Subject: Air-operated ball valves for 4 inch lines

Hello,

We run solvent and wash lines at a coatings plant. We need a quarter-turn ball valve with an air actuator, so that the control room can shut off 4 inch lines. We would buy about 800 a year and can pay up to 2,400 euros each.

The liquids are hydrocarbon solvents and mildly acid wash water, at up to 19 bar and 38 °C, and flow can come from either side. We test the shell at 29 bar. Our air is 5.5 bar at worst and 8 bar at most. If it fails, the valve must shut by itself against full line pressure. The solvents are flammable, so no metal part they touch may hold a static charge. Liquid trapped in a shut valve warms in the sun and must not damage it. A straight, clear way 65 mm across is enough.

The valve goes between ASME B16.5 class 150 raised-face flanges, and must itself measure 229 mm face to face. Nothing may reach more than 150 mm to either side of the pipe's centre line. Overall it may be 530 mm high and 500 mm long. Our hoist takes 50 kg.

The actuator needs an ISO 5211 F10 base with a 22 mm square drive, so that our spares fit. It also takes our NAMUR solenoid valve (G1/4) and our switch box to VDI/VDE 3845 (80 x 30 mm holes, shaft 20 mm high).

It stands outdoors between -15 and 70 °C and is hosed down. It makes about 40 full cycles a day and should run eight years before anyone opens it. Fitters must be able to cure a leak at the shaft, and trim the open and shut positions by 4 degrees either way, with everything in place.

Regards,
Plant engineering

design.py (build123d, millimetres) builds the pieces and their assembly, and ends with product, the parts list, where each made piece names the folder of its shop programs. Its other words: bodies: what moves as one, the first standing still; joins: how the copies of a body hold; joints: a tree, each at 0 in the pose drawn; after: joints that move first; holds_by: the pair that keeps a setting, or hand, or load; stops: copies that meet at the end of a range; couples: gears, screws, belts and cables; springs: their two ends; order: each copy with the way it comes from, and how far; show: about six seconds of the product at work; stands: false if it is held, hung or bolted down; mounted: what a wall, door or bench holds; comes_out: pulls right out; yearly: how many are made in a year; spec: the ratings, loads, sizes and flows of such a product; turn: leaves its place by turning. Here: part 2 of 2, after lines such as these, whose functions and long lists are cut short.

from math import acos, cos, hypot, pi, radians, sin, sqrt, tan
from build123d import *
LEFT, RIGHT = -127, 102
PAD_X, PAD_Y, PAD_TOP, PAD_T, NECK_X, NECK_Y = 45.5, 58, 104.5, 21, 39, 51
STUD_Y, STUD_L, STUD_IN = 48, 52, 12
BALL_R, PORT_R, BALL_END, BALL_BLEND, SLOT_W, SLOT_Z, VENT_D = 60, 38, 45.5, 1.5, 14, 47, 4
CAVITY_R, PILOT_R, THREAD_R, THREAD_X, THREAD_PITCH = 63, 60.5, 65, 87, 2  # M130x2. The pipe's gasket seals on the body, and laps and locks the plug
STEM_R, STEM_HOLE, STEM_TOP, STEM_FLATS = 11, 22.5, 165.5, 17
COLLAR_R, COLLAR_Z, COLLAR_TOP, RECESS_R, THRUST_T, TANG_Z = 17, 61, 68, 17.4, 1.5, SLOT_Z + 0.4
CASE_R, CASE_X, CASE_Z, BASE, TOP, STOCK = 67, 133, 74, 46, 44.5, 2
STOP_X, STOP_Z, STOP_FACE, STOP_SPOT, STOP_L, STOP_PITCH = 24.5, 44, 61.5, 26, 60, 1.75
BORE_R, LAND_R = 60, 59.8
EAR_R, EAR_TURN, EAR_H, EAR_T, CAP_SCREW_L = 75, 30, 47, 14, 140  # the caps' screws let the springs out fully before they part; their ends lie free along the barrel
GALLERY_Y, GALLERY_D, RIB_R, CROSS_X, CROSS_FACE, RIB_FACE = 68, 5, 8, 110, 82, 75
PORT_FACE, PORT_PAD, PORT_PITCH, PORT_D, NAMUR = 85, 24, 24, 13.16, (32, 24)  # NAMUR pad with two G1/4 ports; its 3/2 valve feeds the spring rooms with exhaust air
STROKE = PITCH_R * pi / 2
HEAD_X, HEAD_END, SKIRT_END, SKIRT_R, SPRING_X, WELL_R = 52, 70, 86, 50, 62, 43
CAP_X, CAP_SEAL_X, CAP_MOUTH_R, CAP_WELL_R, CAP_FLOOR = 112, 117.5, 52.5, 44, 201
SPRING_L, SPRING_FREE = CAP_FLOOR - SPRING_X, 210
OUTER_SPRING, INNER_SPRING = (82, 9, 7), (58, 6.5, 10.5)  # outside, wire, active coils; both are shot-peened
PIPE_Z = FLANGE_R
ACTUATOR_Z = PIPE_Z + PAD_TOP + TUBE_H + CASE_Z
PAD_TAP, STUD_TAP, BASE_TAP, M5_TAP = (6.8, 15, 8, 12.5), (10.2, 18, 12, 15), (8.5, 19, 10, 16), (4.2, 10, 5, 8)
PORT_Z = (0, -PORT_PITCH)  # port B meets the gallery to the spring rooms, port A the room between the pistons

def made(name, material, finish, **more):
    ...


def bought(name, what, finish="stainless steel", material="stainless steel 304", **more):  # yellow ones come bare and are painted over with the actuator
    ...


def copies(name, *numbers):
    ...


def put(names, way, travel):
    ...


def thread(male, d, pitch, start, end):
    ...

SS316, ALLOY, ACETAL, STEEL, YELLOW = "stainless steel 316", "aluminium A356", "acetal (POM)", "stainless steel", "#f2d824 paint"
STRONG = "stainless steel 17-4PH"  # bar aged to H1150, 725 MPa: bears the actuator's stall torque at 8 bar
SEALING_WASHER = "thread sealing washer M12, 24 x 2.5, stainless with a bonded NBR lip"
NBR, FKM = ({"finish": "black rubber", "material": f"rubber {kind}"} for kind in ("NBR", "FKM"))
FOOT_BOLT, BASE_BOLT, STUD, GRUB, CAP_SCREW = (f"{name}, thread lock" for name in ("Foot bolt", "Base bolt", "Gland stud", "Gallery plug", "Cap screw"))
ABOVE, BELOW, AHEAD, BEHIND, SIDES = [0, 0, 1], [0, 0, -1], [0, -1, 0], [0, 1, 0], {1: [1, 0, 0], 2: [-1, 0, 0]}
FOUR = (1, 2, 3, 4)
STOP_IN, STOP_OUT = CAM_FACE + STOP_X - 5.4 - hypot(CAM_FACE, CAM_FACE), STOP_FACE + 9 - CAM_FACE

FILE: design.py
LINE_BAR, AIR_BAR, AIR_MOST, VALVE_TORQUE = 19, 5.5, 8, 90  # Class 150 at 38 C; supply air; N m at full line pressure: 82 at the seat with a friction of 0.1, 8 at the stem
SPRING_RATE = sum(81500 * wire**4 / (8 * (outer - wire) ** 3 * coils) for outer, wire, coils in (OUTER_SPRING, INNER_SPRING))
AIR_FORCE, SPRING_FORCE = 2 * AIR_BAR / 10 * pi * BORE_R**2, 2 * SPRING_RATE * (SPRING_FREE - SPRING_L)  # on both pistons, with the valve shut
STUD_THREADS = [t for y in (-STUD_Y, STUD_Y) for t in thread(False, 12, 1.75, [0, y, PAD_TOP], [0, y, PAD_TOP - STUD_TAP[3]])]
STOP_THREADS = [t for x in (-STOP_X, STOP_X) for t in thread(False, 12, STOP_PITCH, [x, -STOP_FACE, STOP_Z], [x, -40, STOP_Z])]
EAR_AT = [(EAR_R * cos(radians(a)), EAR_R * sin(radians(a))) for a in (EAR_TURN, EAR_TURN + 180)]
EAR_THREADS = [t for side in (1, -1) for y, z in EAR_AT for t in thread(False, 8, 1.25, [side * CASE_X, y, z], [side * (CASE_X - 18), y, z])]

product = {
    "name": "Flanged ball valve with pneumatic actuator",
    "yearly": 800,
    "pieces": {
        **made("Body", SS316, STEEL, threads=thread(False, 2 * THREAD_R, THREAD_PITCH, [THREAD_X, 0, 0], [RIGHT, 0, 0]) + STUD_THREADS),
        **made("End plug", SS316, STEEL, threads=thread(True, 2 * THREAD_R, THREAD_PITCH, [0, 0, THREAD_X], [0, 0, RIGHT])),
        **made("Ball", SS316, "polished stainless steel"), **made("Stem", STRONG, STEEL),
        **made("Seat", "PTFE", "white plastic"), **made("Stem thrust washer", "PTFE", "white plastic"), **made("Stem bush", "PTFE", "white plastic"),  # all three are glass-filled PTFE
        **made("Packing filler ring", "PTFE", "white plastic"), **made("Packing ring", "PTFE", "white plastic"),
        **made("Gland follower", SS316, STEEL), **made("Gland plate", SS316, STEEL),
        **made("Bracket", "stainless steel 304", STEEL), **made("Coupling", STRONG, STEEL),
        **made("Housing", ALLOY, YELLOW, threads=STOP_THREADS + EAR_THREADS), **made("Piston", ALLOY, "aluminium"),  # these and the caps are in temper T6
        **made("Spring cap", ALLOY, YELLOW),
        **made("Pinion", "steel C45", YELLOW), **made("Stop cam", "steel C45", "blackened steel"),  # the pinion is nickel plated, and yellow only where it stands out
        **made("Top bush", "phosphor bronze", "bronze"), **made("Bottom bush", ACETAL, "white plastic"),
        **made("Thrust disc", ACETAL, "#f2d824 plastic"), **made("Pinion washer", "stainless steel 304", YELLOW), **made("Rack pad", ACETAL, "white plastic"),
        **made("Outer spring", "spring steel", "black paint"), **made("Inner spring", "spring steel", "black paint"),
        **bought("Antistatic plunger", "smooth press-in ball plunger 4 x 7, stainless, stroke 1, 5 to 12 N", material=SS316, grams=0.5),  # drawn as one piece
        **bought("Body seal", "ORING 115x3.5", **FKM),
        **bought(STUD, f"ROD M12x{STUD_L}"),
        **bought("Gland nut", "heavy hexagon nut M12, ASTM A194M 8M", material=SS316, grams=26, threads=thread(False, 12, 1.75, [0, 0, 0], [0, 0, 12.3])),
        **bought("Foot washer", "ISO7089 M8"), **bought(FOOT_BOLT, "ISO4017 M8x16"),
        **bought("Base washer", "ISO7089 M10"), **bought(BASE_BOLT, "ISO4017 M10x20"),
        **bought("Stop washer", SEALING_WASHER, YELLOW, grams=6),
        **bought("Stop nut", "ISO4035 M12"), **bought("Stop bolt", f"ISO4017 M12x{STOP_L}"),
        **bought(GRUB, "ISO4026 M6x6"),
        **bought("Top O-ring", "ORING 31x2.5", **NBR), **bought("Bottom O-ring", "ORING 52x2.5", **NBR),
        **bought("Piston O-ring", "ORING 113.5x3.5", **NBR), **bought("Cap O-ring", "ORING 114x3.5", **NBR),
        **bought("Guide ring", "split piston guide ring 120 x 117 x 5.6", "white plastic", ACETAL, grams=4, flexible=True),
        **bought("Circlip", "shaft circlip DIN 471 35 x 1.5, groove 33 x 1.6", YELLOW, "stainless spring steel 301", grams=4, flexible=True),
        **bought("Cap washer", "ISO7089 M8"), **bought(CAP_SCREW, f"ISO4017 M8x{CAP_SCREW_L}"),
    },
    "bodies": {
        "frame": ["Body-1"],
        # The shut ball floats 0.4 along the tang, and the flats have about 2 degrees of backlash that the stops take up
        "rotor": ["Pinion-1", "Stop cam-1", "Top O-ring-1", "Bottom O-ring-1", "Pinion washer-1", "Circlip-1", "Coupling-1", "Stem-1", *copies("Antistatic plunger"), "Ball-1"],
        **{f"piston {n}": [f"{name}-{n}" for name in ("Piston", "Piston O-ring", "Guide ring", "Rack pad")] for n in SIDES},
        **{f"stop {n}": [f"Stop bolt-{n}"] for n in SIDES},
    },
    "joins": [["Top bush-1", "Housing-1", "press"], ["Bottom bush-1", "Housing-1", "press"],  # the cam shuts in the one, the bracket the other
              *[[plunger, "Stem-1", "press"] for plunger in copies("Antistatic plunger")], ["Coupling-1", "Stem-1", "rests"]],
    "joints": [
        {"name": "turn", "type": "hinge", "on": "frame", "moves": "rotor", "at": [0, 0, ACTUATOR_Z], "axis": ABOVE, "range": [0, 90]},  # as the stops are set; they allow -5 to 95
        *[{"name": f"stroke {n}", "type": "slide", "on": "frame", "moves": f"piston {n}", "at": [way[0] * HEAD_X, 0, ACTUATOR_Z], "axis": way, "range": [0, STROKE]} for n, way in SIDES.items()],
        # The nut is slackened to set its bolt, and locked again
        *[{"name": f"set stop {n}", "type": "screw", "on": "frame", "moves": f"stop {n}", "at": [way[0] * STOP_X, -STOP_FACE, ACTUATOR_Z + STOP_Z], "axis": AHEAD, "pitch": STOP_PITCH,
           "range": [-360 * STOP_IN / STOP_PITCH, 360 * STOP_OUT / STOP_PITCH], "after": {"turn": 45}, "comes_out": True, "holds_by": [f"Stop nut-{n}", f"Stop bolt-{n}"]} for n, way in SIDES.items()],
    ],
    "stops": [{"joint": "turn", "at": 0, "between": ["Stop cam-1", "Stop bolt-1"]}, {"joint": "turn", "at": 90, "between": ["Stop cam-1", "Stop bolt-2"]}],
    "couples": [{"follows": f"stroke {n}", "drive": "turn", "ratio": STROKE / 90, "between": [f"Piston-{n}", "Pinion-1"]} for n in SIDES],
    "springs": [{"copy": f"{size} spring-{n}", "from": [f"piston {n}", [way[0] * SPRING_X, 0, ACTUATOR_Z]], "to": ["frame", [way[0] * CAP_FLOOR, 0, ACTUATOR_Z]]}
                for n, way in SIDES.items() for size in ("Outer", "Inner")],
    "order": [
        {"put": ["Body-1"]},
        {"group": "stem", "steps": [{"put": ["Stem-1"]}, put("Antistatic plunger-1", BEHIND, 15), put("Antistatic plunger-2", BELOW, 15), put("Stem thrust washer-1", ABOVE, 110)]},
        put("Seat-1", SIDES[1], 170), put("Stem bush-1", ABOVE, 40),
        {"put": ["@stem"], "path": [[0, 0, -(TANG_Z + STEM_TOP) / 2], [140, 0, 0]]},
        put("Ball-1", SIDES[1], 175),
        {"group": "plug", "steps": [{"put": ["End plug-1"]}, put("Body seal-1", SIDES[2], 30), put("Seat-2", SIDES[2], 20)]},
        put("@plug", SIDES[1], 75),
        *[put(name, ABOVE, 95) for name in ("Packing filler ring-1", *copies("Packing ring", 1, 2, 3), "Gland follower-1", "Stem bush-2", copies(STUD), "Gland plate-1", copies("Gland nut"), "Coupling-1")],
        {"group": "actuator", "steps": [
            {"put": ["Housing-1"]},
            *[put(f"{GRUB}-{n}", way, 12) for n, way in zip(FOUR, (*SIDES.values(), BEHIND, BEHIND))],
            {"put": ["Top bush-1"], "path": [[0, 0, -40], [170, 0, 0]]},
            put("Bottom bush-1", BELOW, 15),
            put("Stop cam-1", SIDES[1], 170),
            {"group": "pinion", "steps": [{"put": ["Pinion-1"]}, put("Top O-ring-1", ABOVE, 35), put("Bottom O-ring-1", BELOW, 20)]},
            put("@pinion", BELOW, 180),
            *[put(name, ABOVE, 30) for name in ("Thrust disc-1", "Pinion washer-1", "Circlip-1")],
            # Bore, teeth and bushes are greased. Both pistons go in together and turn the pinion back from 135 degrees as they mesh
            *[step for n, way in SIDES.items() for step in (
                {"group": f"rack {n}", "steps": [{"put": [f"Piston-{n}"]}, put(f"Piston O-ring-{n}", way, 45), put(f"Guide ring-{n}", way, 40), put(f"Rack pad-{n}", [0, -way[0], 0], 10)]},
                put(f"@rack {n}", way, 190))],
            # The springs go in free. Turned by equal steps, its two long screws draw each cap home, and let it off again. Thread lock goes only on the turns next to the head
            *[step for n, way in SIDES.items() for step in (
                put([f"Outer spring-{n}", f"Inner spring-{n}"], way, 90),
                {"group": f"cap {n}", "steps": [{"put": [f"Spring cap-{n}"]}, put(f"Cap O-ring-{n}", SIDES[3 - n], 15)]},
                put(f"@cap {n}", way, 100),
                put(copies("Cap washer", 2 * n - 1, 2 * n), way, 10), put(copies(CAP_SCREW, 2 * n - 1, 2 * n), way, 145))],
            *[step for n in SIDES for step in (
                {"group": f"bolt {n}", "steps": [{"put": [f"Stop bolt-{n}"]}, *[put(f"Stop {part}-{n}", BEHIND, 55) for part in ("nut", "washer")]]},
                put(f"@bolt {n}", AHEAD, 55))],
            put("Bracket-1", BELOW, 15), put(copies("Base washer", *FOUR), BELOW, 10), put(copies(BASE_BOLT, *FOUR), BELOW, 22)]},
        put("@actuator", ABOVE, 125),
        # The coupling centres the actuator on the bushed stem: the feet are tightened after a stroke each way
        put(copies("Foot washer", *FOUR), ABOVE, 10), put(copies(FOOT_BOLT, *FOUR), ABOVE, 18),
    ],
    "show": [{"move": {"turn": 90}, "seconds": 3}, {"move": {"turn": 0}, "seconds": 3}],
    "stands": False,
    "mounted": ["Body-1"],
    "spec": {
        "size": [414, 229, 476], "grams": 42800, "celsius": [-20, 80],
        # Before friction the springs give 205 N m, falling to 132 at the shut end; the air, which also works against them, gives 179 there, falling to 106 as the ball loses its load
        "work": [{"drive": "stroke 1", "by": by, "out": "turn", "travel": 90, "newtons": 1000 * VALVE_TORQUE, "rated": round(force)}
                 for by, force in (("fluid", AIR_FORCE), ("spring", SPRING_FORCE))],
        "loads": [{"in": "Body-1", "bar": LINE_BAR}, {"in": "Housing-1", "bar": AIR_MOST}, {"joint": "turn", "newton_metres": VALVE_TORQUE}],
        # The air ways end blind: port A between the pistons, port B in the spring rooms
        "flows": [{"of": "water", "bar": LINE_BAR, "in": [LEFT + 5, 0, PIPE_Z], "out": [RIGHT - 5, 0, PIPE_Z], "open": {"turn": 90}, "shut": {"turn": 0}, "bore": 2 * PORT_R},
                  {"of": "air", "bar": AIR_BAR, "in": [0, PORT_FACE - 5, ACTUATOR_Z + PORT_Z[1]], "out": [-40, 0, ACTUATOR_Z - 45], "bore": GALLERY_D},
                  {"of": "air", "bar": AIR_BAR, "in": [0, PORT_FACE - 5, ACTUATOR_Z + PORT_Z[0]], "out": [CROSS_X, 52, ACTUATOR_Z], "bore": GALLERY_D - 1}],
        "mates": [["Body-1", "class 150 flange 4", [LEFT, 0, PIPE_Z], SIDES[2]], ["Body-1", "class 150 flange 4", [RIGHT, 0, PIPE_Z], SIDES[1]],
                  ["Housing-1", "NAMUR pad"], ["Housing-1", "G1/4"], ["Housing-1", "F10 actuator"]],
    },
}
